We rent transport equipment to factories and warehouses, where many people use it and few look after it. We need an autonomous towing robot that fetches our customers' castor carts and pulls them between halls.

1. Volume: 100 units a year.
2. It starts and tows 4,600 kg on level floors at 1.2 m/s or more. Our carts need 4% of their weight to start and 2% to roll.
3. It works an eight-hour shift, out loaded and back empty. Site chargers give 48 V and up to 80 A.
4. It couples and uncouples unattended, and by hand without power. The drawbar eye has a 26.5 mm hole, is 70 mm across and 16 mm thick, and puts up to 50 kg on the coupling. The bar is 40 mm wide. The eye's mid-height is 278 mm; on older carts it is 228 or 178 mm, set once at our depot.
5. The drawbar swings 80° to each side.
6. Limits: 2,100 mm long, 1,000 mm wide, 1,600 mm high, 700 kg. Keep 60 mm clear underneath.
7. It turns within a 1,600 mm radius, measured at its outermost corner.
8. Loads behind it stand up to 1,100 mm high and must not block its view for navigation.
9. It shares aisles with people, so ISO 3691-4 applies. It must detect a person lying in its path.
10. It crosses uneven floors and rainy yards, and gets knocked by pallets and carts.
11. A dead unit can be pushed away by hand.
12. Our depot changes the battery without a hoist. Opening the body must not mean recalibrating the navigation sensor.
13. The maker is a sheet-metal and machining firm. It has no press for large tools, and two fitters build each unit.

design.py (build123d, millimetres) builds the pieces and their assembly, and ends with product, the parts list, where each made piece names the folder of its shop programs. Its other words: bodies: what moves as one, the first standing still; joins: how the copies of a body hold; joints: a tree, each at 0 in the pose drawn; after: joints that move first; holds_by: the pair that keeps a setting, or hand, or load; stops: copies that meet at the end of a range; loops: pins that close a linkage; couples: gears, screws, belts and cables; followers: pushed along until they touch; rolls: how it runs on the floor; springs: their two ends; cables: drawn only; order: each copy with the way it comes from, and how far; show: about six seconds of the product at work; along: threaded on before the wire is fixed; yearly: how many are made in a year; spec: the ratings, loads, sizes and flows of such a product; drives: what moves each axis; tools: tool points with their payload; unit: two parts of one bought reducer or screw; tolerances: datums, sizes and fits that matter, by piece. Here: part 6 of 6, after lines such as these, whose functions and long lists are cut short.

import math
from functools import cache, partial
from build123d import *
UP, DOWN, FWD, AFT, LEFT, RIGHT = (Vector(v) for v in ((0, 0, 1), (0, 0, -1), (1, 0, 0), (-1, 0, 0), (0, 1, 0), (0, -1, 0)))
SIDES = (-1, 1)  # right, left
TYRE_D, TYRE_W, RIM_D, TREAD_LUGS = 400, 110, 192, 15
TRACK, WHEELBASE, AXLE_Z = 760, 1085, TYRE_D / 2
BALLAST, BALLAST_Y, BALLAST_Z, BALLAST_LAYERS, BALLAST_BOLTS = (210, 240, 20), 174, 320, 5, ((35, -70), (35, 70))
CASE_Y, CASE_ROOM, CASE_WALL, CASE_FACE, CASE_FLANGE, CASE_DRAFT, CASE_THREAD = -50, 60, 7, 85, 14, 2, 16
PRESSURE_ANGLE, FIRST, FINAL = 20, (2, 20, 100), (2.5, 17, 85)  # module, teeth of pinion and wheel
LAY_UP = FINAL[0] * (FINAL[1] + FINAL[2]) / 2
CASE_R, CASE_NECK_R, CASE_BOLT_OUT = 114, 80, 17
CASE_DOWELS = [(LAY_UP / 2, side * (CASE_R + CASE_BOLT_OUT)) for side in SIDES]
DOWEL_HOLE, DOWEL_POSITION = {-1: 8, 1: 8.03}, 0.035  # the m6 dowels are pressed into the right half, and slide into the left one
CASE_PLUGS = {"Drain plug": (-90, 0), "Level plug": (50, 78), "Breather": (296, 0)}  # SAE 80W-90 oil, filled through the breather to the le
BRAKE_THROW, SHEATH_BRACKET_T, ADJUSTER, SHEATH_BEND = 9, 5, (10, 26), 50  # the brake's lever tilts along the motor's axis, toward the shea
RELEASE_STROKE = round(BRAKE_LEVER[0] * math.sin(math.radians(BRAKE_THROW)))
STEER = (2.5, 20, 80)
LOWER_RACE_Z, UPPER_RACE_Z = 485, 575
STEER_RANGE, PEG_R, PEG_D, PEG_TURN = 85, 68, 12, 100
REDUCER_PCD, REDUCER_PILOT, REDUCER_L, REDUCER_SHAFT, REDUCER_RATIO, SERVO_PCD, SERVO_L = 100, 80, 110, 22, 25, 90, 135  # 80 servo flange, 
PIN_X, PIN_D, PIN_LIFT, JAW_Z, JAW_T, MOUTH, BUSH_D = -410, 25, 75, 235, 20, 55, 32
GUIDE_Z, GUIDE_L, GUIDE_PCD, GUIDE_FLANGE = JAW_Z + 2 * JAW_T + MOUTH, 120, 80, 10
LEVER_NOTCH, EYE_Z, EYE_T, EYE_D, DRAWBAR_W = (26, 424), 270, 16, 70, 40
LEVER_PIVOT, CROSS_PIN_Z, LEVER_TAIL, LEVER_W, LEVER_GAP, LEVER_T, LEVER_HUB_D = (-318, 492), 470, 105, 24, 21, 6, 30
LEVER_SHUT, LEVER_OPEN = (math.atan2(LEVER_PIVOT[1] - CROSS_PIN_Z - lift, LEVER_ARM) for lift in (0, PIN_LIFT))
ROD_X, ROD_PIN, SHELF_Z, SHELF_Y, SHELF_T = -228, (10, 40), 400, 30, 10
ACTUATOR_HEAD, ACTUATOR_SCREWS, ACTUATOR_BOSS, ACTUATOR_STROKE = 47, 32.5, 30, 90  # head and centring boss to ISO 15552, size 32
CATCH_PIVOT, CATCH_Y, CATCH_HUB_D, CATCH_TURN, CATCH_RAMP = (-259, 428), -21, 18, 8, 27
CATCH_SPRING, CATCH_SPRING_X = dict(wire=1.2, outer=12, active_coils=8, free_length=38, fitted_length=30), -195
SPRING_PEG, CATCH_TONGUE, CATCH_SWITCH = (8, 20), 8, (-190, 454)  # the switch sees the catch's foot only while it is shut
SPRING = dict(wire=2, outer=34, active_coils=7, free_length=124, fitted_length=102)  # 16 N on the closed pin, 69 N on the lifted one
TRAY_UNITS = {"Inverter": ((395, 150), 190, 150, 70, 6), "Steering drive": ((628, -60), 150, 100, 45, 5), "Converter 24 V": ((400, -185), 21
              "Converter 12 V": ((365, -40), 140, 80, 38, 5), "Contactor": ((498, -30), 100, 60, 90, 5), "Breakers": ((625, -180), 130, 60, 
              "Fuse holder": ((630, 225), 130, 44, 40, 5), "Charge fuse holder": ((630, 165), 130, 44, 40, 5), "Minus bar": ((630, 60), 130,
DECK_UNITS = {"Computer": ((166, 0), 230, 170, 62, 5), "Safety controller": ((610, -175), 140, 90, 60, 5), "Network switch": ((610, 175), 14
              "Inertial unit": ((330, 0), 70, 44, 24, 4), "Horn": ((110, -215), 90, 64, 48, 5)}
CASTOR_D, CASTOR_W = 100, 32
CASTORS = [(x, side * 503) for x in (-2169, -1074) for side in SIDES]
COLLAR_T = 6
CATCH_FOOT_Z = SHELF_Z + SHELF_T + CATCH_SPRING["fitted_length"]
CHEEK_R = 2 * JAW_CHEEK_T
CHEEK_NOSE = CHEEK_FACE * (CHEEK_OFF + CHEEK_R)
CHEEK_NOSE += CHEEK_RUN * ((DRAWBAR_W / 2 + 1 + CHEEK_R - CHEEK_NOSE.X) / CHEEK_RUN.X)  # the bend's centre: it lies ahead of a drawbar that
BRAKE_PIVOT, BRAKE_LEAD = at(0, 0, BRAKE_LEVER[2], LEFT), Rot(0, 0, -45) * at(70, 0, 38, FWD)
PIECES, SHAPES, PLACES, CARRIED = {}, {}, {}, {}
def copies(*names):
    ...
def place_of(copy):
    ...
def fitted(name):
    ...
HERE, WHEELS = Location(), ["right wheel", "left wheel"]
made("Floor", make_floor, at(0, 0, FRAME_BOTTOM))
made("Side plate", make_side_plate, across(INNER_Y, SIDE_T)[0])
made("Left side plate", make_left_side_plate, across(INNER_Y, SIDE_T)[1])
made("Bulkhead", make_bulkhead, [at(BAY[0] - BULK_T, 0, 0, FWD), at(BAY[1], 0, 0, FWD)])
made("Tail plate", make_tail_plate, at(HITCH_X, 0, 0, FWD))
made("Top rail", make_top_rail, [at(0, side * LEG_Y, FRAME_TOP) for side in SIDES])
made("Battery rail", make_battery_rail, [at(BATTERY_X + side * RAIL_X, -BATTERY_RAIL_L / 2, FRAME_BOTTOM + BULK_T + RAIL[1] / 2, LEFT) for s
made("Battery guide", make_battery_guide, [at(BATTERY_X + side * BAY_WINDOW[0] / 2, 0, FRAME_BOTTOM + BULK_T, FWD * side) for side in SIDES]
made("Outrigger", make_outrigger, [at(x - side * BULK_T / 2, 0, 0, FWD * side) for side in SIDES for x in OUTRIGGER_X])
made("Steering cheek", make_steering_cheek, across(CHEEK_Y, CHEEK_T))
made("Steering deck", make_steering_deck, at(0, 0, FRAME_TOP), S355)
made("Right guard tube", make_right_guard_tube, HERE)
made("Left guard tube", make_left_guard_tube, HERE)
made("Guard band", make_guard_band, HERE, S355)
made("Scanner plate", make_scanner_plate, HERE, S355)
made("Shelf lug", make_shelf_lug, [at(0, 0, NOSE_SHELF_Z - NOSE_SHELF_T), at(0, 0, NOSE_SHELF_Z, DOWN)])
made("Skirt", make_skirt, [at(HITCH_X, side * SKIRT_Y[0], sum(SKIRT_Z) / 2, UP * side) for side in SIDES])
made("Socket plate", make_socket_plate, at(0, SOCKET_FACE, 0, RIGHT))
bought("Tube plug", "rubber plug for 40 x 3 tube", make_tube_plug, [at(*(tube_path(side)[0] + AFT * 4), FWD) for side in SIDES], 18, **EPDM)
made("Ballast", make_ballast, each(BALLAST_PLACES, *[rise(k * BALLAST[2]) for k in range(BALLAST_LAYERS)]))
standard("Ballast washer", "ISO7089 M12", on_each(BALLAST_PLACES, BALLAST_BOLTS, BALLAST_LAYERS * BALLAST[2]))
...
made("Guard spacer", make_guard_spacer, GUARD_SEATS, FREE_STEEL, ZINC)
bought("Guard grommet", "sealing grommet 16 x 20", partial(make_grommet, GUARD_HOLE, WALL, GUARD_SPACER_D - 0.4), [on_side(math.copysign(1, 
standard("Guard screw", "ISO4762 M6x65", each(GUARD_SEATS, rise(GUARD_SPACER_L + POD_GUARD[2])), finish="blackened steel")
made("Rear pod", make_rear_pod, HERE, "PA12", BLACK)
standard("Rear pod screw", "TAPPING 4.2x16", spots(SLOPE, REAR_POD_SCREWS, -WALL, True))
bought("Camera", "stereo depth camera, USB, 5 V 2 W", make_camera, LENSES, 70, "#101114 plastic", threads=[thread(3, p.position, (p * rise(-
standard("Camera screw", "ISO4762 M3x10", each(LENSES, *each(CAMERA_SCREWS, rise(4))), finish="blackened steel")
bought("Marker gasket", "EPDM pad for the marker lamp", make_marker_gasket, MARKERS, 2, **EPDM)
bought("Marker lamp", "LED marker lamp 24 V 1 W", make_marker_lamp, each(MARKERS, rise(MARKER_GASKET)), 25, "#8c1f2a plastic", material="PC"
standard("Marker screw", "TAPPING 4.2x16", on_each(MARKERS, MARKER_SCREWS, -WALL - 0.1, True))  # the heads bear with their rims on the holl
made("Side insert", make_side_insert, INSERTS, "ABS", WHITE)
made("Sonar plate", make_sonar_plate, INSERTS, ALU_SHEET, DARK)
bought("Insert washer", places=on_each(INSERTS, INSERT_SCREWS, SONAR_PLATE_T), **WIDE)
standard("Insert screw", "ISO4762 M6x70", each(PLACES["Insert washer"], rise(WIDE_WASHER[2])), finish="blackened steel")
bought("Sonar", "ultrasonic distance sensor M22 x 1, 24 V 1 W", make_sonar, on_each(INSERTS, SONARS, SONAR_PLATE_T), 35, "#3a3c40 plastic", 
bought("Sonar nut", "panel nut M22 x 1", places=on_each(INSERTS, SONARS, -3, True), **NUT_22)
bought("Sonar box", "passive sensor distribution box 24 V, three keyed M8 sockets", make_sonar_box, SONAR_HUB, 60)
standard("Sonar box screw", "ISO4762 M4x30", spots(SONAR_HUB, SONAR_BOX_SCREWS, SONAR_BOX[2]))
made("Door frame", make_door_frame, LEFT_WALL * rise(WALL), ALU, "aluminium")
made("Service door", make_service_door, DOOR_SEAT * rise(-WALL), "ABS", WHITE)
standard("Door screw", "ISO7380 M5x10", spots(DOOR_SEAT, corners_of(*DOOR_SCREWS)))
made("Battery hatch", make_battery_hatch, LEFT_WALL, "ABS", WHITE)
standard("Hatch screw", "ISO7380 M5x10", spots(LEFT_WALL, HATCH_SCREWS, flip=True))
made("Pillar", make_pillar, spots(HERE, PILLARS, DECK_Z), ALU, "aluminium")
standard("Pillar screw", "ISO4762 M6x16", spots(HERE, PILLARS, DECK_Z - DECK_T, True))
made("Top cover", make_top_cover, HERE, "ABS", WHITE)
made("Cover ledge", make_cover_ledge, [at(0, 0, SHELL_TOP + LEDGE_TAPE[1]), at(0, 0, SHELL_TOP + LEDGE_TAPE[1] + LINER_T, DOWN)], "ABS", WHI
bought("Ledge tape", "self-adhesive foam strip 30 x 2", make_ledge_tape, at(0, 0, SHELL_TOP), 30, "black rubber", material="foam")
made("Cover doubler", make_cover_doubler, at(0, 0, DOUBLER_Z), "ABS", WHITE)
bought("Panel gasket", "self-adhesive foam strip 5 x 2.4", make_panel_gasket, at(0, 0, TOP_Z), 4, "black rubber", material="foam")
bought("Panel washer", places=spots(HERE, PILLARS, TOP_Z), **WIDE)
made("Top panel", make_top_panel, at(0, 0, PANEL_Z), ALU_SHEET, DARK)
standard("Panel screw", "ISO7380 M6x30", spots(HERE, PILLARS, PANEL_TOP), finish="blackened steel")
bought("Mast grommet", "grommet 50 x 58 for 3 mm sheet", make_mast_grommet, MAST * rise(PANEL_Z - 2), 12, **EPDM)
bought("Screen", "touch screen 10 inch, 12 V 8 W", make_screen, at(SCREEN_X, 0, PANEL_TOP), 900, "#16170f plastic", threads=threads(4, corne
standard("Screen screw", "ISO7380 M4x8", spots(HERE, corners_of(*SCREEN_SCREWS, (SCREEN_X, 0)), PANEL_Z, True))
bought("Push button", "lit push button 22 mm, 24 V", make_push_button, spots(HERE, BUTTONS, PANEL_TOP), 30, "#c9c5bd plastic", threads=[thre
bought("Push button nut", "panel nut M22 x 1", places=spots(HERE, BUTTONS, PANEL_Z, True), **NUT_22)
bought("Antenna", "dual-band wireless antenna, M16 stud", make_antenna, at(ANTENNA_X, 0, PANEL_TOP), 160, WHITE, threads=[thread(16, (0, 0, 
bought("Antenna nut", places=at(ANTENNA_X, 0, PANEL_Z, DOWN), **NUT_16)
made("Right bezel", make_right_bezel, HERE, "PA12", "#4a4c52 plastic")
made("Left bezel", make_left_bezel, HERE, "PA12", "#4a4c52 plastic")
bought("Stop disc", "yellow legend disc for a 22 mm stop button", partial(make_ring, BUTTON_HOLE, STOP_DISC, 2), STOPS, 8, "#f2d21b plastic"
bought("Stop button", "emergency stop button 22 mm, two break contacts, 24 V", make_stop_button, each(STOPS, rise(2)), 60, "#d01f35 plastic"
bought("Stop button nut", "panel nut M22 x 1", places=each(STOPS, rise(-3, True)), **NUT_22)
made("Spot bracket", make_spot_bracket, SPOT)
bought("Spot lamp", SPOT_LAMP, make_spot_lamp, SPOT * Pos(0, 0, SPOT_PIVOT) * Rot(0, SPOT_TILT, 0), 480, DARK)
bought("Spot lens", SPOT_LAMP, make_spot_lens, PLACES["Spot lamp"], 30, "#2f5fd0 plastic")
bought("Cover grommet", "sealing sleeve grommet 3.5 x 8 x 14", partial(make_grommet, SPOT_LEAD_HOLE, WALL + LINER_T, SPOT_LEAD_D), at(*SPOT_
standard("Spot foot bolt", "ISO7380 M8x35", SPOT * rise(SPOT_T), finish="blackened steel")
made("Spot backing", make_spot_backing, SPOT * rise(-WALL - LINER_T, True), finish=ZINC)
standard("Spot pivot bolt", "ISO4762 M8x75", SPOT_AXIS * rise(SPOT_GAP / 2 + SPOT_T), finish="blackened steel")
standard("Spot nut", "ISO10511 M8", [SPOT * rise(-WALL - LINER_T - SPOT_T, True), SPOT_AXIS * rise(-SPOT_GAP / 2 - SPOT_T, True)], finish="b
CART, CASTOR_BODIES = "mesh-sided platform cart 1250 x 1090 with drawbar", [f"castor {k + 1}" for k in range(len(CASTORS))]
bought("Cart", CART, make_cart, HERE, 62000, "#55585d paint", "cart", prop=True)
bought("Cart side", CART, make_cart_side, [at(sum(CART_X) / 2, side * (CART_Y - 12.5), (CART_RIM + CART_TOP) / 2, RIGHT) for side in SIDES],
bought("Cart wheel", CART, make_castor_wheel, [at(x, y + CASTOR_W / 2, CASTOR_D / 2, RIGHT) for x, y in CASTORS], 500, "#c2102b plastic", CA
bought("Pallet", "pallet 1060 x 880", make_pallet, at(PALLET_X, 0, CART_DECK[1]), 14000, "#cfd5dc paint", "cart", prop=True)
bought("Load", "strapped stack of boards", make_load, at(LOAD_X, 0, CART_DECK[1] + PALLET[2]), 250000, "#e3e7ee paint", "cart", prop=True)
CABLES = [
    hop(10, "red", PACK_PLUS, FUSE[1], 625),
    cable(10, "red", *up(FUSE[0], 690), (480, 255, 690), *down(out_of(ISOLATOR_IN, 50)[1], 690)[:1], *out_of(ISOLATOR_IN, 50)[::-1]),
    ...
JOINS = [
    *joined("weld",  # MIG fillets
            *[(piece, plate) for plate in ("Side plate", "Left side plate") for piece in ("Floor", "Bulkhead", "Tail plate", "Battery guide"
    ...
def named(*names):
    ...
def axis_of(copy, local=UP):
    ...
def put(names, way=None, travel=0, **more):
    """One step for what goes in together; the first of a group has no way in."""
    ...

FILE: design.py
def fit(names, travel=None, local=UP):
    """Each copy goes in along its own axis; a screw from just beyond its length."""
    ways = {}
    for copy in named(*names.split(", ")):
        reach = travel or float(PIECES[copy.rpartition("-")[0]]["bought"].rpartition("x")[2]) + 3
        ways.setdefault((tuple(round(v, 5) + 0 for v in axis_of(copy, local)), reach), []).append(copy)
    return [{"put": some, "from": list(way), "travel": reach} for (way, reach), some in ways.items()]


def reach_in(names, travel, aside):
    """Screws that are brought in from the side, then along their own axis; aside gives that way for a screw's place."""
    steps = {}
    for copy in named(*names.split(", ")):
        steps.setdefault((tuple(axis_of(copy) * travel), tuple(aside(place_of(copy).position))), []).append(copy)
    return [{"put": some, "path": [[round(v, 3) for v in move] for move in path]} for path, some in steps.items()]


def some(name, first, last):
    return ", ".join(copies(name)[first - 1:last])


def rings(name, number=1):
    return f"{name} inner ring-{number}, {name} outer ring-{number}"


def group(name, *steps):
    return [{"group": name, "steps": [step for several in steps for step in several]}]


def axle_side(number, side, which):
    way, six, four = LEFT * side, some("Flange screw", 6 * number - 5, 6 * number), some("Retainer screw", 4 * number - 3, 4 * number)
    return [*group(f"{which} axle housing", put(f"{which} axle tube"), put(f"Axle flange-{number}", -way, 20), put(f"Axle end-{number}", way, 20), put(f"Axle seal-{number}", -way, 20)),
            *put(f"@{which} axle housing", way, 30), *reach_in(six, 30, lambda p: FWD * math.copysign(200, p.X)),
            *group(f"{which} shaft", put(f"{which} half shaft"), put(f"Support ring-{number}", way, 110), put(rings("Hub bearing", number), way, 110)),
            *put(f"@{which} shaft", way, 520), *put(f"Bearing retainer-{number}", way, 100), *fit(four)]


def wheel_side(number, side):
    way = LEFT * side
    return [*put(f"Hub key-{number}", path=[list(UP * 8), list(way * 100)]), *put(f"Rear hub-{number}", way, 100), *put(f"Axle washer-{number}", way, 50), *put(f"Axle nut-{number}", way, 50),
            *put(f"Tyre-{number}, Rim-{number}", way, 150), *fit(some("Wheel bolt", 5 * number - 4, 5 * number), 50)]


def shell_side(number, which):
    out = axis_of(f"Pod plate-{number}")
    return [*group(f"{which} pod", put(f"Side pod-{number}"), fit(f"Camera-{number}", 40), fit(some("Camera screw", 2 * number - 1, 2 * number), 30)),
            *put(f"Pod plate-{number}", out, 20), *put(f"Pod grommet-{number}", out, 20), *put(f"@{which} pod", out, 20), *fit(some("Side pod screw", 2 * number - 1, 2 * number)),
            *fit(f"Marker gasket-{number}", 20), *fit(f"Marker lamp-{number}", 20), *fit(some("Marker screw", 2 * number - 1, 2 * number))]


def insert_side(number, side):
    return [*group(f"insert {number}", put(f"Side insert-{number}"), fit(f"Sonar plate-{number}", 40), fit(some("Sonar", 3 * number - 2, 3 * number), 60), fit(some("Sonar nut", 3 * number - 2, 3 * number), 70)),
            *put(f"@insert {number}", LEFT * side, 120), *fit(some("Insert washer", 2 * number - 1, 2 * number), 40),
            *fit(some("Insert screw", 2 * number - 1, 2 * number), 110)]


def stop_side(number, which):
    return [*group(f"{which} stop", put(f"{which} bezel"), fit(f"Stop disc-{number}", 10), fit(f"Stop button-{number}", 60), fit(f"Stop button nut-{number}", 60)),
            *put(f"@{which} stop", axis_of(f"Stop disc-{number}"), 70)]


ORDER = [
    # the chassis weldment
    *put("Floor"), *put("Battery rail, Battery guide", UP, 50), *put("Bulkhead-1", AFT, 50), *put("Bulkhead-2", FWD, 50), *put("Side plate", RIGHT, 50), *put("Left side plate", LEFT, 50),
    *put("Tail plate", AFT, 50), *put("Skirt", AFT, 100), *put("Top rail", UP, 50), *put("Socket plate", LEFT, 50), *put("Steering deck", UP, 50), *put("Steering cheek", FWD, 250),
    *put("Outrigger-1, Outrigger-2", RIGHT, 80), *put("Outrigger-3, Outrigger-4", LEFT, 80), *put("Right guard tube", RIGHT, 250), *put("Left guard tube", LEFT, 250), *put("Guard band", FWD, 600),
    *put("Scanner plate", AFT, 150), *put("Shelf lug", UP, 50), *put("Tube plug", AFT, 30), *[step for k in range(1, BALLAST_LAYERS + 1) for step in put(f"Ballast-{k}, Ballast-{k + BALLAST_LAYERS}", FWD, 50)], *fit("Ballast washer", 10), *fit("Ballast bolt"),
    *put("Static strap", AFT, 20), *fit("Strap screw"), *fit("Cable clamp", 20), *fit("Clamp screw"),
    *group("scanner", put("Scanner bracket"), put("Safety scanner", FWD, 30), fit("Scanner screw"),
           group("shelf", put("Scanner shelf"), fit("Leveller nut", 10), fit("Leveller", 30)), put("@shelf", UP, 30), fit("Leveller screw")),
    *put("@scanner", UP, 230), *fit("Shelf screw", 40),
    # the hitch is built and tried on the bench with its actuator and switches
    *group("hitch", put("Hitch face"), put("Jaw-1", AFT, 30), put("Jaw cheek", UP, 30), put("Jaw-2", UP, 30), put("Jaw gusset", UP, 30), put("Hitch rib", FWD, 30), put("Hitch plate", FWD, 30),
           put("Actuator lug", FWD, 30), put("Switch plate, Catch lug", FWD, 30), put("Jaw bush-1", DOWN, 30), put("Jaw bush-2", UP, 30), put("Eye sensor", AFT, 140), fit("Hitch grommet", 30),
           put("Hitch pin", UP, 280), put("Pin spring", UP, 160), put("Pin guide", UP, 170), fit("Guide screw", 150), put("Actuator, Actuator rod", DOWN, 160), fit("Actuator screw"),
           put("Spring peg", UP, 30), put("Catch spring", path=[list(UP * 14), list(FWD * 40)]), group("catch", put("Catch hub"), put("Catch", RIGHT, 30), fit("Catch bush", 20, DOWN)),
           put("@catch", UP, 160), put("Catch shaft", LEFT, 80), fit("Catch clip", 30, AFT),
           group("lever", put("Lever hub"), put("Lever arm-1", RIGHT, 100), put("Lever handle", LEFT, 50), put("Lever arm-2", LEFT, 100), fit("Lever bush", 30, DOWN), put("Catch pin", RIGHT, 50)),
           put("@lever", UP, 100), put("Lever shaft", LEFT, 230), fit("Lever clip", 30, AFT), put("Rod pin", RIGHT, 50), fit("Pin sensor, Catch sensor", 20)),
    *put("@hitch", UP, 350), *fit("Hitch washer", 200), *fit("Hitch bolt", 200),
    # the transaxle
    *group("transaxle", put("Right case"), fit(", ".join(CASE_PLUGS), 20), put("Case dowel", LEFT, 30),
           group("gears", put("Differential case, Differential spider, Side gear"), put("Ring gear", LEFT, 100), fit("Ring gear screw", 100),
                 put(rings("Differential bearing", 1), RIGHT, 30), put(rings("Differential bearing", 2), LEFT, 30),
                 group("lay", put("Lay shaft"), put("Lay key", UP, 15), put("First wheel", LEFT, 60), put("Lay spacer", LEFT, 40), put(rings("Lay bearing", 1), RIGHT, 30), put(rings("Lay bearing", 2), LEFT, 30)),
                 put("@lay", UP, 60)),  # both shafts slide into the case in mesh, their bearings already pressed on
           put("@gears", LEFT, 200), put("Case seal", LEFT, 200), put("Left case", LEFT, 100), fit("Case screw", 100),
           fit("Flange O-ring, Motor O-ring", 10),
           group("motor", put("Traction motor, Traction rotor"), put("Motor pinion", RIGHT, 50), put("End washer-1", RIGHT, 10), fit("End lock washer-1", 10), fit("End screw-1")),
           put("@motor", LEFT, 100), fit("Motor screw", 180), put("Brake, Brake lever, Brake disc", LEFT, 100), put("Sheath bracket", LEFT, 50), fit("Brake screw"), fit("Brake circlip", 70),
           put("Traction encoder, Traction encoder hub", LEFT, 40), fit("Encoder screw-1, Encoder screw-2", 40), fit("Encoder set screw-1", 70),
           axle_side(1, -1, "Right"), axle_side(2, 1, "Left")),
    *put("@transaxle", DOWN, 600), *put("Axle shim", DOWN, 250), *fit("Axle bolt", 60), *fit("Sheath adjuster", 20), *wheel_side(1, -1), *wheel_side(2, 1),
    # the steering
    *put("Stop peg-2, Stop peg-3", UP, 60), *put("Gear shroud", DOWN, 350), *fit("Shroud screw"),
    *group("head", put("Stem"), put("Stem seal", UP, 200), put("Lower stem bearing inner ring", UP, 200),  # the seal goes home under a split ring
           group("cups", put("Steering head"), put("Lower stem bearing outer ring", DOWN, 50), put("Upper stem bearing outer ring", UP, 50)),
           put("@cups", UP, 200), put("Upper stem bearing inner ring", UP, 100), put("Stem locknut", UP, 70), put("Head cap", UP, 70), fit("Head cap screw")),
    *put("@head", UP, 80), *fit("Head screw", 140),
    *group("fork", put("Fork crown"), put("Fork leg, Steering socket", DOWN, 30), put("Steering gear", UP, 30), put("Stop peg-1", UP, 40)), *put("@fork", DOWN, 600), *fit("Crown screw", 300),
    *group("front wheel", put("Front hub"), put(rings("Front bearing", 1), LEFT, 30), put("Hub spacer", RIGHT, 100), put(rings("Front bearing", 2), RIGHT, 30),
           put("Tyre-3, Rim-3", RIGHT, 120), fit(some("Wheel bolt", 11, 15), 60), put("Fork spacer-1", LEFT, 30), put("Fork spacer-2", RIGHT, 30)),
    *put("@front wheel", DOWN, 450), *put("Front axle", LEFT, 220), *put("Axle washer-3", RIGHT, 50), *put("Axle nut-3", RIGHT, 50),
    *put("Steering encoder, Steering encoder hub", UP, 40), *fit("Encoder screw-3, Encoder screw-4", 40), *fit("Encoder set screw-2", 20),
    *group("steering drive", put("Reducer, Reducer output, Reducer input"), put("Steering pinion", DOWN, 40), put("End washer-2", DOWN, 10), fit("End lock washer-2", 10), fit("End screw-2")),
    *put("@steering drive", UP, 150), *fit("Reducer screw"), *put("Steering servo, Servo rotor", UP, 60), *fit("Servo screw", 150),
    # the battery's bay and the electrics
    *put("Slide strip", UP, 20), *put("Battery pad-1, Battery pad-2", LEFT, 20), *put("Sonar box", LEFT, 20), *fit("Sonar box screw"), *put("Battery bar", UP, 50), *fit("Bar screw"),
    *group("power tray", put("Power tray"), put(", ".join(TRAY_UNITS), UP, 120), fit("Inverter screw, Tray unit screw", 100)), *put("@power tray", UP, 60), *fit("Tray screw"),
    *fit("Charge socket, Isolator, Brake release", 60), *fit("Socket screw"), *fit("Brake release nut", 45),
    *group("inner frame", put("Frame rail-1"), put("Frame cross", LEFT, 30), put("Frame rail-2", LEFT, 30), put("Frame leg", DOWN, 30), put("Frame foot", DOWN, 30), fit("Deck boss", 40), fit("Rail plug", 20, DOWN)),
    *put("@inner frame", UP, 300), *reach_in("Foot screw", 25, lambda p: LEFT * math.copysign(150, p.Y)),
    *group("deck", put("Deck"), put("Tail window trim, Side window trim, Nose window trim", UP, 20), put(", ".join([*DECK_UNITS, "Fan"]), UP, 80), fit("Deck unit screw, Inertial unit screw, Fan screw", 80), put("Board spacer", UP, 20), put("Vehicle board", UP, 20), fit("Board screw"),
           put("Pillar", UP, 20), fit("Pillar screw"), group("mast", put("Mast foot"), put("Mast", UP, 20), fit("Mast cable grommet-1", 15)), put("@mast", UP, 20), fit("Mast bolt"), fit("Mast nut", 20)),
    *put("@deck", UP, 60), *fit("Deck bolt"),
    # the skin
    *group("shell", put("Lower shell"), group("tail lamp", put("Tail housing"), put("Tail board", FWD, 200), fit("Tail board screw"), put("Tail lens", AFT, 10)), put("@tail lamp", AFT, 200), fit("Tail screw"),
           shell_side(1, "Right"), shell_side(2, "Left"), put("Door frame", RIGHT, 30), fit("Guard grommet", 20)), *put("@shell", UP, 1100), *fit("Shell washer", 10), *fit("Shell screw"),
    *fit("Guard spacer", 100), *fit("Pod guard", 100, LEFT), *fit("Guard screw"),
    *insert_side(1, -1), *fit("Release handle", 60),
    *group("cover", put("Top cover"), put("Cover doubler", DOWN, 160), put("Cover ledge-1", DOWN, 40), put("Cover ledge-2", DOWN, 40), put("Ledge tape", DOWN, 40), stop_side(1, "Right"), stop_side(2, "Left"),
           group("rear pod", put("Rear pod"), fit("Camera-3", 40), fit("Camera screw-5, Camera screw-6", 30)), put("@rear pod", axis_of("Rear pod screw-1", DOWN), 30), fit("Rear pod screw"),
           put("Spot bracket", UP, 20), fit("Spot foot bolt", 80), fit("Spot backing", 20), fit("Spot nut-1", 20), put("Spot lamp, Spot lens", UP, 60), fit("Spot pivot bolt"), fit("Spot nut-2", 20), fit("Cover grommet", 20)),
    *put("@cover", UP, 450), *put("Panel gasket, Panel washer", UP, 350),
    *group("panel", put("Top panel"), put("Mast grommet", UP, 20), put("Screen", UP, 50), fit("Screen screw"), put("Push button", UP, 50), fit("Push button nut", 50), put("Antenna", UP, 30), fit("Antenna nut", 30)),
    *put("@panel", UP, 350), *fit("Panel screw"),
    *group("lidar head", put("Lidar seat"), put("Lidar", UP, 20), fit("Lidar screw"), put("Cap post", UP, 20), fit("Post screw"), put("Lidar cap", UP, 20), fit("Cap screw"),
           put("Seat spacer", DOWN, 20), put("Mast head", DOWN, 80), fit("Seat screw"), put("Mast dowel", LEFT, 60)),
    *put("@lidar head", UP, 50), *fit("Mast head screw"), *fit("Mast entry grommet", 15),
    # the pack goes into the finished tug, the way it is changed; its plug is reached through the service door
    *put("Battery", LEFT, 720), *put("Battery plug", path=[list(UP * 140), list(AFT * 95), list(LEFT * 250)]),
    *group("retaining bar", put("Retaining bar"), put("Insert lug", RIGHT, 20), put("Battery pad-3, Battery pad-4", RIGHT, 20)), *put("@retaining bar", LEFT, 120), *fit("Retaining screw", 110),
    *fit("Battery hatch", 20, DOWN), *fit("Hatch screw"), *insert_side(2, 1), *fit("Service door", 20), *fit("Door screw"),
    # the cart is pushed forward into the jaw while the pin is up
    *put("Cart, Cart side, Cart wheel", AFT, 200, aside={"Hitch pin-1": [0, 0, PIN_LIFT]}), *put("Clevis pin", LEFT, 50), *fit("Clevis clip", 20, AFT),
    *put("Pallet", UP, 700), *put("Load", UP, 700),
]

if __name__ == "__main__":
    assembly = Compound(children=[
        *fitted("Floor"),  # Floor
        *fitted("Side plate"),  # Side plate
        *fitted("Left side plate"),  # Left side plate
        *fitted("Bulkhead"),  # Bulkhead
        *fitted("Tail plate"),  # Tail plate
        *fitted("Top rail"),  # Top rail
        *fitted("Battery rail"),  # Battery rail
        *fitted("Battery guide"),  # Battery guide
        *fitted("Outrigger"),  # Outrigger
        *fitted("Steering cheek"),  # Steering cheek
        *fitted("Steering deck"),  # Steering deck
        *fitted("Right guard tube"),  # Right guard tube
        *fitted("Left guard tube"),  # Left guard tube
        *fitted("Guard band"),  # Guard band
        *fitted("Scanner plate"),  # Scanner plate
        *fitted("Shelf lug"),  # Shelf lug
        *fitted("Skirt"),  # Skirt
        *fitted("Socket plate"),  # Socket plate
        *fitted("Tube plug"),  # Tube plug
        *fitted("Ballast"),  # Ballast
        *fitted("Ballast washer"),  # Ballast washer
        *fitted("Ballast bolt"),  # Ballast bolt
        *fitted("Static strap"),  # Static strap
        *fitted("Strap screw"),  # Strap screw
        *fitted("Right case"),  # Right case
        *fitted("Left case"),  # Left case
        *fitted("Case seal"),  # Case seal
        *fitted("Flange O-ring"),  # Flange O-ring
        *fitted("Motor O-ring"),  # Motor O-ring
        *fitted("Case dowel"),  # Case dowel
        *fitted("Case screw"),  # Case screw
        *fitted("Drain plug"),  # Drain plug
        *fitted("Level plug"),  # Level plug
        *fitted("Breather"),  # Breather
        *fitted("Differential case"),  # Differential case
        *fitted("Differential spider"),  # Differential spider
        *fitted("Side gear"),  # Side gear
        *fitted("Ring gear"),  # Ring gear
        *fitted("Ring gear screw"),  # Ring gear screw
        *fitted("Differential bearing inner ring"),  # Differential bearing inner ring
        *fitted("Differential bearing outer ring"),  # Differential bearing outer ring
        *fitted("Lay shaft"),  # Lay shaft
        *fitted("Lay key"),  # Lay key
        *fitted("First wheel"),  # First wheel
        *fitted("Lay spacer"),  # Lay spacer
        *fitted("Lay bearing inner ring"),  # Lay bearing inner ring
        *fitted("Lay bearing outer ring"),  # Lay bearing outer ring
        *fitted("Traction motor"),  # Traction motor
        *fitted("Traction rotor"),  # Traction rotor
        *fitted("Motor pinion"),  # Motor pinion
        *fitted("Motor screw"),  # Motor screw
        *fitted("Brake"),  # Brake
        *fitted("Brake lever"),  # Brake lever
        *fitted("Brake disc"),  # Brake disc
        *fitted("Brake circlip"),  # Brake circlip
        *fitted("Sheath bracket"),  # Sheath bracket
        *fitted("Brake screw"),  # Brake screw
        *fitted("Sheath adjuster"),  # Sheath adjuster
        *fitted("Traction encoder"),  # Traction encoder
        *fitted("Traction encoder hub"),  # Traction encoder hub
        *fitted("Steering encoder"),  # Steering encoder
        *fitted("Steering encoder hub"),  # Steering encoder hub
        *fitted("Encoder set screw"),  # Encoder set screw
        *fitted("Encoder screw"),  # Encoder screw
        *fitted("Axle flange"),  # Axle flange
        *fitted("Right axle tube"),  # Right axle tube
        *fitted("Left axle tube"),  # Left axle tube
        *fitted("Axle end"),  # Axle end
        *fitted("Axle seal"),  # Axle seal
        *fitted("Flange screw"),  # Flange screw
        *fitted("Axle shim"),  # Axle shim
        *fitted("Axle bolt"),  # Axle bolt
        *fitted("Right half shaft"),  # Right half shaft
        *fitted("Left half shaft"),  # Left half shaft
        *fitted("Support ring"),  # Support ring
        *fitted("Hub bearing inner ring"),  # Hub bearing inner ring
        *fitted("Hub bearing outer ring"),  # Hub bearing outer ring
        *fitted("Bearing retainer"),  # Bearing retainer
        *fitted("Retainer screw"),  # Retainer screw
        *fitted("Hub key"),  # Hub key
        *fitted("Rear hub"),  # Rear hub
        *fitted("Steering head"),  # Steering head
        *fitted("Head screw"),  # Head screw
        *fitted("Lower stem bearing inner ring"),  # Lower stem bearing inner ring
        *fitted("Lower stem bearing outer ring"),  # Lower stem bearing outer ring
        *fitted("Upper stem bearing inner ring"),  # Upper stem bearing inner ring
        *fitted("Upper stem bearing outer ring"),  # Upper stem bearing outer ring
        *fitted("Stem seal"),  # Stem seal
        *fitted("Stem locknut"),  # Stem locknut
        *fitted("Head cap"),  # Head cap
        *fitted("Head cap screw"),  # Head cap screw
        *fitted("Stem"),  # Stem
        *fitted("Steering gear"),  # Steering gear
        *fitted("Fork crown"),  # Fork crown
        *fitted("Steering socket"),  # Steering socket
        *fitted("Fork leg"),  # Fork leg
        *fitted("Crown screw"),  # Crown screw
        *fitted("Stop peg"),  # Stop peg
        *fitted("Gear shroud"),  # Gear shroud
        *fitted("Shroud screw"),  # Shroud screw
        *fitted("Reducer"),  # Reducer
        *fitted("Reducer output"),  # Reducer output
        *fitted("Reducer input"),  # Reducer input
        *fitted("Reducer screw"),  # Reducer screw
        *fitted("Steering pinion"),  # Steering pinion
        *fitted("End washer"),  # End washer
        *fitted("End lock washer"),  # End lock washer
        *fitted("End screw"),  # End screw
        *fitted("Steering servo"),  # Steering servo
        *fitted("Servo rotor"),  # Servo rotor
        *fitted("Servo screw"),  # Servo screw
        *fitted("Front hub"),  # Front hub
        *fitted("Front bearing inner ring"),  # Front bearing inner ring
        *fitted("Front bearing outer ring"),  # Front bearing outer ring
        *fitted("Hub spacer"),  # Hub spacer
        *fitted("Fork spacer"),  # Fork spacer
        *fitted("Front axle"),  # Front axle
        *fitted("Axle washer"),  # Axle washer
        *fitted("Axle nut"),  # Axle nut
        *fitted("Tyre"),  # Tyre
        *fitted("Rim"),  # Rim
        *fitted("Wheel bolt"),  # Wheel bolt
        *fitted("Hitch plate"),  # Hitch plate
        *fitted("Hitch rib"),  # Hitch rib
        *fitted("Hitch face"),  # Hitch face
        *fitted("Jaw"),  # Jaw
        *fitted("Jaw cheek"),  # Jaw cheek
        *fitted("Jaw gusset"),  # Jaw gusset
        *fitted("Actuator lug"),  # Actuator lug
        *fitted("Switch plate"),  # Switch plate
        *fitted("Catch lug"),  # Catch lug
        *fitted("Jaw bush"),  # Jaw bush
        *fitted("Hitch washer"),  # Hitch washer
        *fitted("Hitch bolt"),  # Hitch bolt
        *fitted("Hitch pin"),  # Hitch pin
        *fitted("Pin spring"),  # Pin spring
        *fitted("Pin guide"),  # Pin guide
        *fitted("Guide screw"),  # Guide screw
        *fitted("Lever hub"),  # Lever hub
        *fitted("Lever arm"),  # Lever arm
        *fitted("Lever handle"),  # Lever handle
        *fitted("Lever bush"),  # Lever bush
        *fitted("Lever shaft"),  # Lever shaft
        *fitted("Lever clip"),  # Lever clip
        *fitted("Catch pin"),  # Catch pin
        *fitted("Catch"),  # Catch
        *fitted("Catch hub"),  # Catch hub
        *fitted("Catch bush"),  # Catch bush
        *fitted("Catch shaft"),  # Catch shaft
        *fitted("Catch clip"),  # Catch clip
        *fitted("Spring peg"),  # Spring peg
        *fitted("Catch spring"),  # Catch spring
        *fitted("Clevis pin"),  # Clevis pin
        *fitted("Clevis clip"),  # Clevis clip
        *fitted("Actuator"),  # Actuator
        *fitted("Actuator rod"),  # Actuator rod
        *fitted("Actuator screw"),  # Actuator screw
        *fitted("Rod pin"),  # Rod pin
        *fitted("Eye sensor"),  # Eye sensor
        *fitted("Pin sensor"),  # Pin sensor
        *fitted("Catch sensor"),  # Catch sensor
        *fitted("Hitch grommet"),  # Hitch grommet
        *fitted("Battery"),  # Battery
        *fitted("Battery plug"),  # Battery plug
        *fitted("Slide strip"),  # Slide strip
        *fitted("Battery pad"),  # Battery pad
        *fitted("Retaining bar"),  # Retaining bar
        *fitted("Insert lug"),  # Insert lug
        *fitted("Retaining screw"),  # Retaining screw
        *fitted("Battery bar"),  # Battery bar
        *fitted("Bar screw"),  # Bar screw
        *fitted("Power tray"),  # Power tray
        *fitted("Tray screw"),  # Tray screw
        *fitted("Frame foot"),  # Frame foot
        *fitted("Frame leg"),  # Frame leg
        *fitted("Frame rail"),  # Frame rail
        *fitted("Frame cross"),  # Frame cross
        *fitted("Rail plug"),  # Rail plug
        *fitted("Foot screw"),  # Foot screw
        *fitted("Deck"),  # Deck
        *fitted("Deck boss"),  # Deck boss
        *fitted("Deck bolt"),  # Deck bolt
        *fitted("Tail window trim"),  # Tail window trim
        *fitted("Side window trim"),  # Side window trim
        *fitted("Nose window trim"),  # Nose window trim
        *fitted("Inverter"),  # Inverter
        *fitted("Steering drive"),  # Steering drive
        *fitted("Converter 24 V"),  # Converter 24 V
        *fitted("Converter 12 V"),  # Converter 12 V
        *fitted("Contactor"),  # Contactor
        *fitted("Breakers"),  # Breakers
        *fitted("Fuse holder"),  # Fuse holder
        *fitted("Charge fuse holder"),  # Charge fuse holder
        *fitted("Minus bar"),  # Minus bar
        *fitted("Computer"),  # Computer
        *fitted("Safety controller"),  # Safety controller
        *fitted("Network switch"),  # Network switch
        *fitted("Inertial unit"),  # Inertial unit
        *fitted("Horn"),  # Horn
        *fitted("Inverter screw"),  # Inverter screw
        *fitted("Tray unit screw"),  # Tray unit screw
        *fitted("Deck unit screw"),  # Deck unit screw
        *fitted("Inertial unit screw"),  # Inertial unit screw
        *fitted("Fan"),  # Fan
        *fitted("Fan screw"),  # Fan screw
        *fitted("Board spacer"),  # Board spacer
        *fitted("Vehicle board"),  # Vehicle board
        *fitted("Board screw"),  # Board screw
        *fitted("Safety scanner"),  # Safety scanner
        *fitted("Scanner bracket"),  # Scanner bracket
        *fitted("Scanner screw"),  # Scanner screw
        *fitted("Scanner shelf"),  # Scanner shelf
        *fitted("Shelf screw"),  # Shelf screw
        *fitted("Leveller"),  # Leveller
        *fitted("Leveller nut"),  # Leveller nut
        *fitted("Leveller screw"),  # Leveller screw
        *fitted("Cable clamp"),  # Cable clamp
        *fitted("Clamp screw"),  # Clamp screw
        *fitted("Charge socket"),  # Charge socket
        *fitted("Isolator"),  # Isolator
        *fitted("Socket screw"),  # Socket screw
        *fitted("Brake release"),  # Brake release
        *fitted("Release handle"),  # Release handle
        *fitted("Brake release nut"),  # Brake release nut
        *fitted("Mast foot"),  # Mast foot
        *fitted("Mast"),  # Mast
        *fitted("Mast cable grommet"),  # Mast cable grommet
        *fitted("Mast entry grommet"),  # Mast entry grommet
        *fitted("Mast bolt"),  # Mast bolt
        *fitted("Mast nut"),  # Mast nut
        *fitted("Mast head"),  # Mast head
        *fitted("Mast dowel"),  # Mast dowel
        *fitted("Mast head screw"),  # Mast head screw
        *fitted("Seat spacer"),  # Seat spacer
        *fitted("Seat screw"),  # Seat screw
        *fitted("Lidar seat"),  # Lidar seat
        *fitted("Lidar"),  # Lidar
        *fitted("Lidar screw"),  # Lidar screw
        *fitted("Cap post"),  # Cap post
        *fitted("Post screw"),  # Post screw
        *fitted("Lidar cap"),  # Lidar cap
        *fitted("Cap screw"),  # Cap screw
        *fitted("Lower shell"),  # Lower shell
        *fitted("Shell washer"),  # Shell washer
        *fitted("Shell screw"),  # Shell screw
        *fitted("Tail housing"),  # Tail housing
        *fitted("Tail lens"),  # Tail lens
        *fitted("Tail board"),  # Tail board
        *fitted("Tail board screw"),  # Tail board screw
        *fitted("Tail screw"),  # Tail screw
        *fitted("Pod plate"),  # Pod plate
        *fitted("Pod grommet"),  # Pod grommet
        *fitted("Side pod"),  # Side pod
        *fitted("Side pod screw"),  # Side pod screw
        *fitted("Pod guard"),  # Pod guard
        *fitted("Guard spacer"),  # Guard spacer
        *fitted("Guard grommet"),  # Guard grommet
        *fitted("Guard screw"),  # Guard screw
        *fitted("Rear pod"),  # Rear pod
        *fitted("Rear pod screw"),  # Rear pod screw
        *fitted("Camera"),  # Camera
        *fitted("Camera screw"),  # Camera screw
        *fitted("Marker gasket"),  # Marker gasket
        *fitted("Marker lamp"),  # Marker lamp
        *fitted("Marker screw"),  # Marker screw
        *fitted("Side insert"),  # Side insert
        *fitted("Sonar plate"),  # Sonar plate
        *fitted("Insert washer"),  # Insert washer
        *fitted("Insert screw"),  # Insert screw
        *fitted("Sonar"),  # Sonar
        *fitted("Sonar nut"),  # Sonar nut
        *fitted("Sonar box"),  # Sonar box
        *fitted("Sonar box screw"),  # Sonar box screw
        *fitted("Door frame"),  # Door frame
        *fitted("Service door"),  # Service door
        *fitted("Door screw"),  # Door screw
        *fitted("Battery hatch"),  # Battery hatch
        *fitted("Hatch screw"),  # Hatch screw
        *fitted("Pillar"),  # Pillar
        *fitted("Pillar screw"),  # Pillar screw
        *fitted("Top cover"),  # Top cover
        *fitted("Cover ledge"),  # Cover ledge
        *fitted("Ledge tape"),  # Ledge tape
        *fitted("Cover doubler"),  # Cover doubler
        *fitted("Panel gasket"),  # Panel gasket
        *fitted("Panel washer"),  # Panel washer
        *fitted("Top panel"),  # Top panel
        *fitted("Panel screw"),  # Panel screw
        *fitted("Mast grommet"),  # Mast grommet
        *fitted("Screen"),  # Screen
        *fitted("Screen screw"),  # Screen screw
        *fitted("Push button"),  # Push button
        *fitted("Push button nut"),  # Push button nut
        *fitted("Antenna"),  # Antenna
        *fitted("Antenna nut"),  # Antenna nut
        *fitted("Right bezel"),  # Right bezel
        *fitted("Left bezel"),  # Left bezel
        *fitted("Stop disc"),  # Stop disc
        *fitted("Stop button"),  # Stop button
        *fitted("Stop button nut"),  # Stop button nut
        *fitted("Spot bracket"),  # Spot bracket
        *fitted("Spot lamp"),  # Spot lamp
        *fitted("Spot lens"),  # Spot lens
        *fitted("Cover grommet"),  # Cover grommet
        *fitted("Spot foot bolt"),  # Spot foot bolt
        *fitted("Spot backing"),  # Spot backing
        *fitted("Spot pivot bolt"),  # Spot pivot bolt
        *fitted("Spot nut"),  # Spot nut
        *fitted("Cart"),  # Cart
        *fitted("Cart side"),  # Cart side
        *fitted("Cart wheel"),  # Cart wheel
        *fitted("Pallet"),  # Pallet
        *fitted("Load"),  # Load
    ])


def hinge(name, on, place, axis, **more):
    return {"name": name, "type": "hinge", "on": on, "moves": name, "at": list(place), "axis": list(axis), **more}


in_plane = lambda x, z: (x, 0, z)
CATCH_LIFT = round(math.degrees(math.asin((CATCH_FOOT_Z - CATCH_TONGUE - SHELF_Z - SPRING_PEG[1]) / (CATCH_SPRING_X + LEVER_T / 2 - CATCH_PIVOT[0]))), 1)  # by hand, until its tongue meets the peg
UNLOCKED = {"catch": CATCH_TURN + 0.1}
TOW = 450
SWING = 180 - CHEEK_NOSE.get_angle(FWD) - math.degrees(math.asin((DRAWBAR_W / 2 + CHEEK_R) / CHEEK_NOSE.length))  # until the drawbar meets a cheek's bend

product = {
    "name": "Autonomous cart-towing tug",
    "yearly": 100,
    "pieces": PIECES,
    "bodies": CARRIED,
    "joins": JOINS,
    "joints": [
        *[hinge(wheel, "chassis", (0, side * TRACK / 2, AXLE_Z), LEFT) for side, wheel in zip(SIDES, WHEELS)],
        hinge("differential", "chassis", AXLE.position, LEFT),
        hinge("lay shaft", "chassis", LAY.position, LEFT),
        hinge("traction rotor", "chassis", MOTOR.position, LEFT),
        {**hinge("steering", "chassis", (WHEELBASE, 0, LOWER_RACE_Z), UP, range=[-STEER_RANGE, STEER_RANGE]), "moves": "fork"},
        hinge("pinion", "chassis", REDUCER.position, UP),
        hinge("servo rotor", "chassis", REDUCER.position, UP),
        hinge("front wheel", "fork", FRONT.position, LEFT),
        hinge("brake lever", "chassis", (BRAKE * BRAKE_PIVOT).position, AFT, range=[0, BRAKE_THROW]),
        {"name": "release", "type": "slide", "on": "chassis", "moves": "release handle", "at": list(RELEASE.position), "axis": list(LEFT), "range": [0, RELEASE_STROKE], "holds_by": "hand"},
        {"name": "actuator", "type": "slide", "on": "chassis", "moves": "actuator rod", "at": list(SHELF.position), "axis": list(DOWN), "range": [0, ACTUATOR_STROKE]},
        hinge("catch", "chassis", CATCH.position, LEFT, range=[0, CATCH_LIFT]),
        hinge("lever", "chassis", in_plane(*LEVER_PIVOT), LEFT, range=[0, round(math.degrees(LEVER_SHUT - LEVER_OPEN), 1)], after=UNLOCKED),
        {"name": "hitch", "type": "slide", "on": "chassis", "moves": "hitch pin", "at": [PIN_X, 0, GUIDE_Z], "axis": list(UP), "range": [0, PIN_LIFT], "after": UNLOCKED},
        {**hinge("drawbar", "chassis", (PIN_X, 0, EYE_Z), UP, range=[-round(SWING, 1), round(SWING, 1)], holds_by="load"), "moves": "cart"},
        *[hinge(body, "cart", (x, y, CASTOR_D / 2), LEFT) for body, (x, y) in zip(CASTOR_BODIES, CASTORS)],
    ],
    "stops": [{"joint": "hitch", "at": 0, "between": ["Hitch pin-1", "Jaw-2"]},  # the actuator's limit switch ends the lift; the steering's pegs meet 5 degrees past its range
              {"joint": "catch", "at": 0, "between": ["Catch-1", "Hitch face-1"]}, {"joint": "catch", "at": CATCH_LIFT, "between": ["Catch-1", "Spring peg-1"]}],
    "loops": [{"between": ["lever", "hitch pin"], "type": "slot", "at": [PIN_X, 0, CROSS_PIN_Z], "axis": list(LEFT), "along": [math.cos(LEVER_SHUT), 0, math.sin(LEVER_SHUT)]}],
    "followers": [{"joint": "actuator", "between": ["Rod pin-1", "Lever arm-1", "Catch-1"], "toward": 1}],  # the screw draws the rod's pin down the catch's ramp and then on the lever's tail, against their springs
    "couples": [
        *[{"follows": wheel, "drive": "differential", "ratio": 1, "between": [gear, "Differential case-1"], "unit": True} for wheel, gear in zip(WHEELS, copies("Side gear"))],
        {"follows": "lay shaft", "drive": "differential", "ratio": -FINAL[2] / FINAL[1], "between": ["Lay shaft-1", "Ring gear-1"]},
        {"follows": "traction rotor", "drive": "lay shaft", "ratio": -FIRST[2] / FIRST[1], "between": ["Motor pinion-1", "First wheel-1"]},
        {"follows": "pinion", "drive": "steering", "ratio": -STEER[2] / STEER[1], "between": ["Steering pinion-1", "Steering gear-1"]},
        {"follows": "servo rotor", "drive": "pinion", "ratio": REDUCER_RATIO, "between": ["Reducer input-1", "Reducer output-1"], "unit": True},
        {"follows": "brake lever", "drive": "release", "ratio": BRAKE_THROW / RELEASE_STROKE, "cable": True},
    ],
    "springs": [{"copy": "Pin spring-1", "from": ["hitch pin", [PIN_X, 0, GUIDE_Z + COLLAR_T]], "to": ["chassis", [PIN_X, 0, GUIDE_Z + COLLAR_T + SPRING["fitted_length"]]]},
                {"copy": "Catch spring-1", "from": ["chassis", [CATCH_SPRING_X, CATCH_Y, SHELF_Z + SHELF_T]], "to": ["catch", [CATCH_SPRING_X, CATCH_Y, CATCH_FOOT_Z]]}],
    "drives": [
        {"joint": "differential", "by": ["Traction motor-1", "Traction rotor-1"], "rated": 290, "peak": 660, "speed": 400, "brake": True},  # 25 x the motor's torque, less 6% in the gears
        {"joint": "steering", "by": ["Steering servo-1", "Servo rotor-1"], "rated": 120, "peak": 150, "speed": 60, "brake": False},  # the drive's current limit; motor and gears could give 215
        {"joint": "actuator", "by": ["Actuator-1", "Actuator rod-1"], "rated": 750, "peak": 750, "speed": 30, "brake": True},  # 660 N at the hitch pin at the lever's worst angle; it has no brake: its screw locks itself
    ],
    "rolls": {"along": list(FWD), "wheels": [[body, tyre] for body, tyre in zip(ROLLING, copies("Tyre"))], "driven_by": WHEELS[0]},
    "tools": [{"on": "Jaw-1", "at": [PIN_X, 0, EYE_Z], "payload_kg": 50}],  # it tows 4,600 kg on the level, on the carts' own wheels; only a drawbar's weight bears on the jaw
    "tolerances": {  # the dowel holes are bored in one set-up with the bearing seats, from which they are measured
        name: {"datums": [[0, CASE_R + CASE_BOLT_OUT, 0], *[[x, 0, CASE_ROOM + CASE_WALL] for x in (0, LAY_UP)]],
               "features": [{"at": [x, y, CASE_FLANGE / 2], "size": "H7", "position": DOWEL_POSITION} for x, y in CASE_DOWELS]} for name in ("Right case", "Left case")},
    "cables": CABLES,
    "order": ORDER,
    "show": [
        {"move": UNLOCKED, "seconds": 0.3},
        {"move": {"hitch": PIN_LIFT}, "seconds": 1},
        {"move": {"hitch": 0}, "seconds": 1},
        {"move": {"catch": 0}, "seconds": 0.3},
        {"move": {"steering": 60}, "seconds": 0.7},
        {"move": {"steering": -60}, "seconds": 1},
        {"move": {"steering": 0}, "seconds": 0.6},
        {"move": {"differential": TOW, **{castor: TOW * TYRE_D / CASTOR_D for castor in CASTOR_BODIES}}, "seconds": 2.5},
    ],
    "spec": {"grams": 655000, "volts": 48, "watts": 1200, "run_hours": 8,
             "loads": [{"on": "Hitch pin-1", "newtons": 3300, "way": list(AFT), "at": [PIN_X, 0, EYE_Z + EYE_T / 2]}]},  # the pull at the drive's peak torque
}
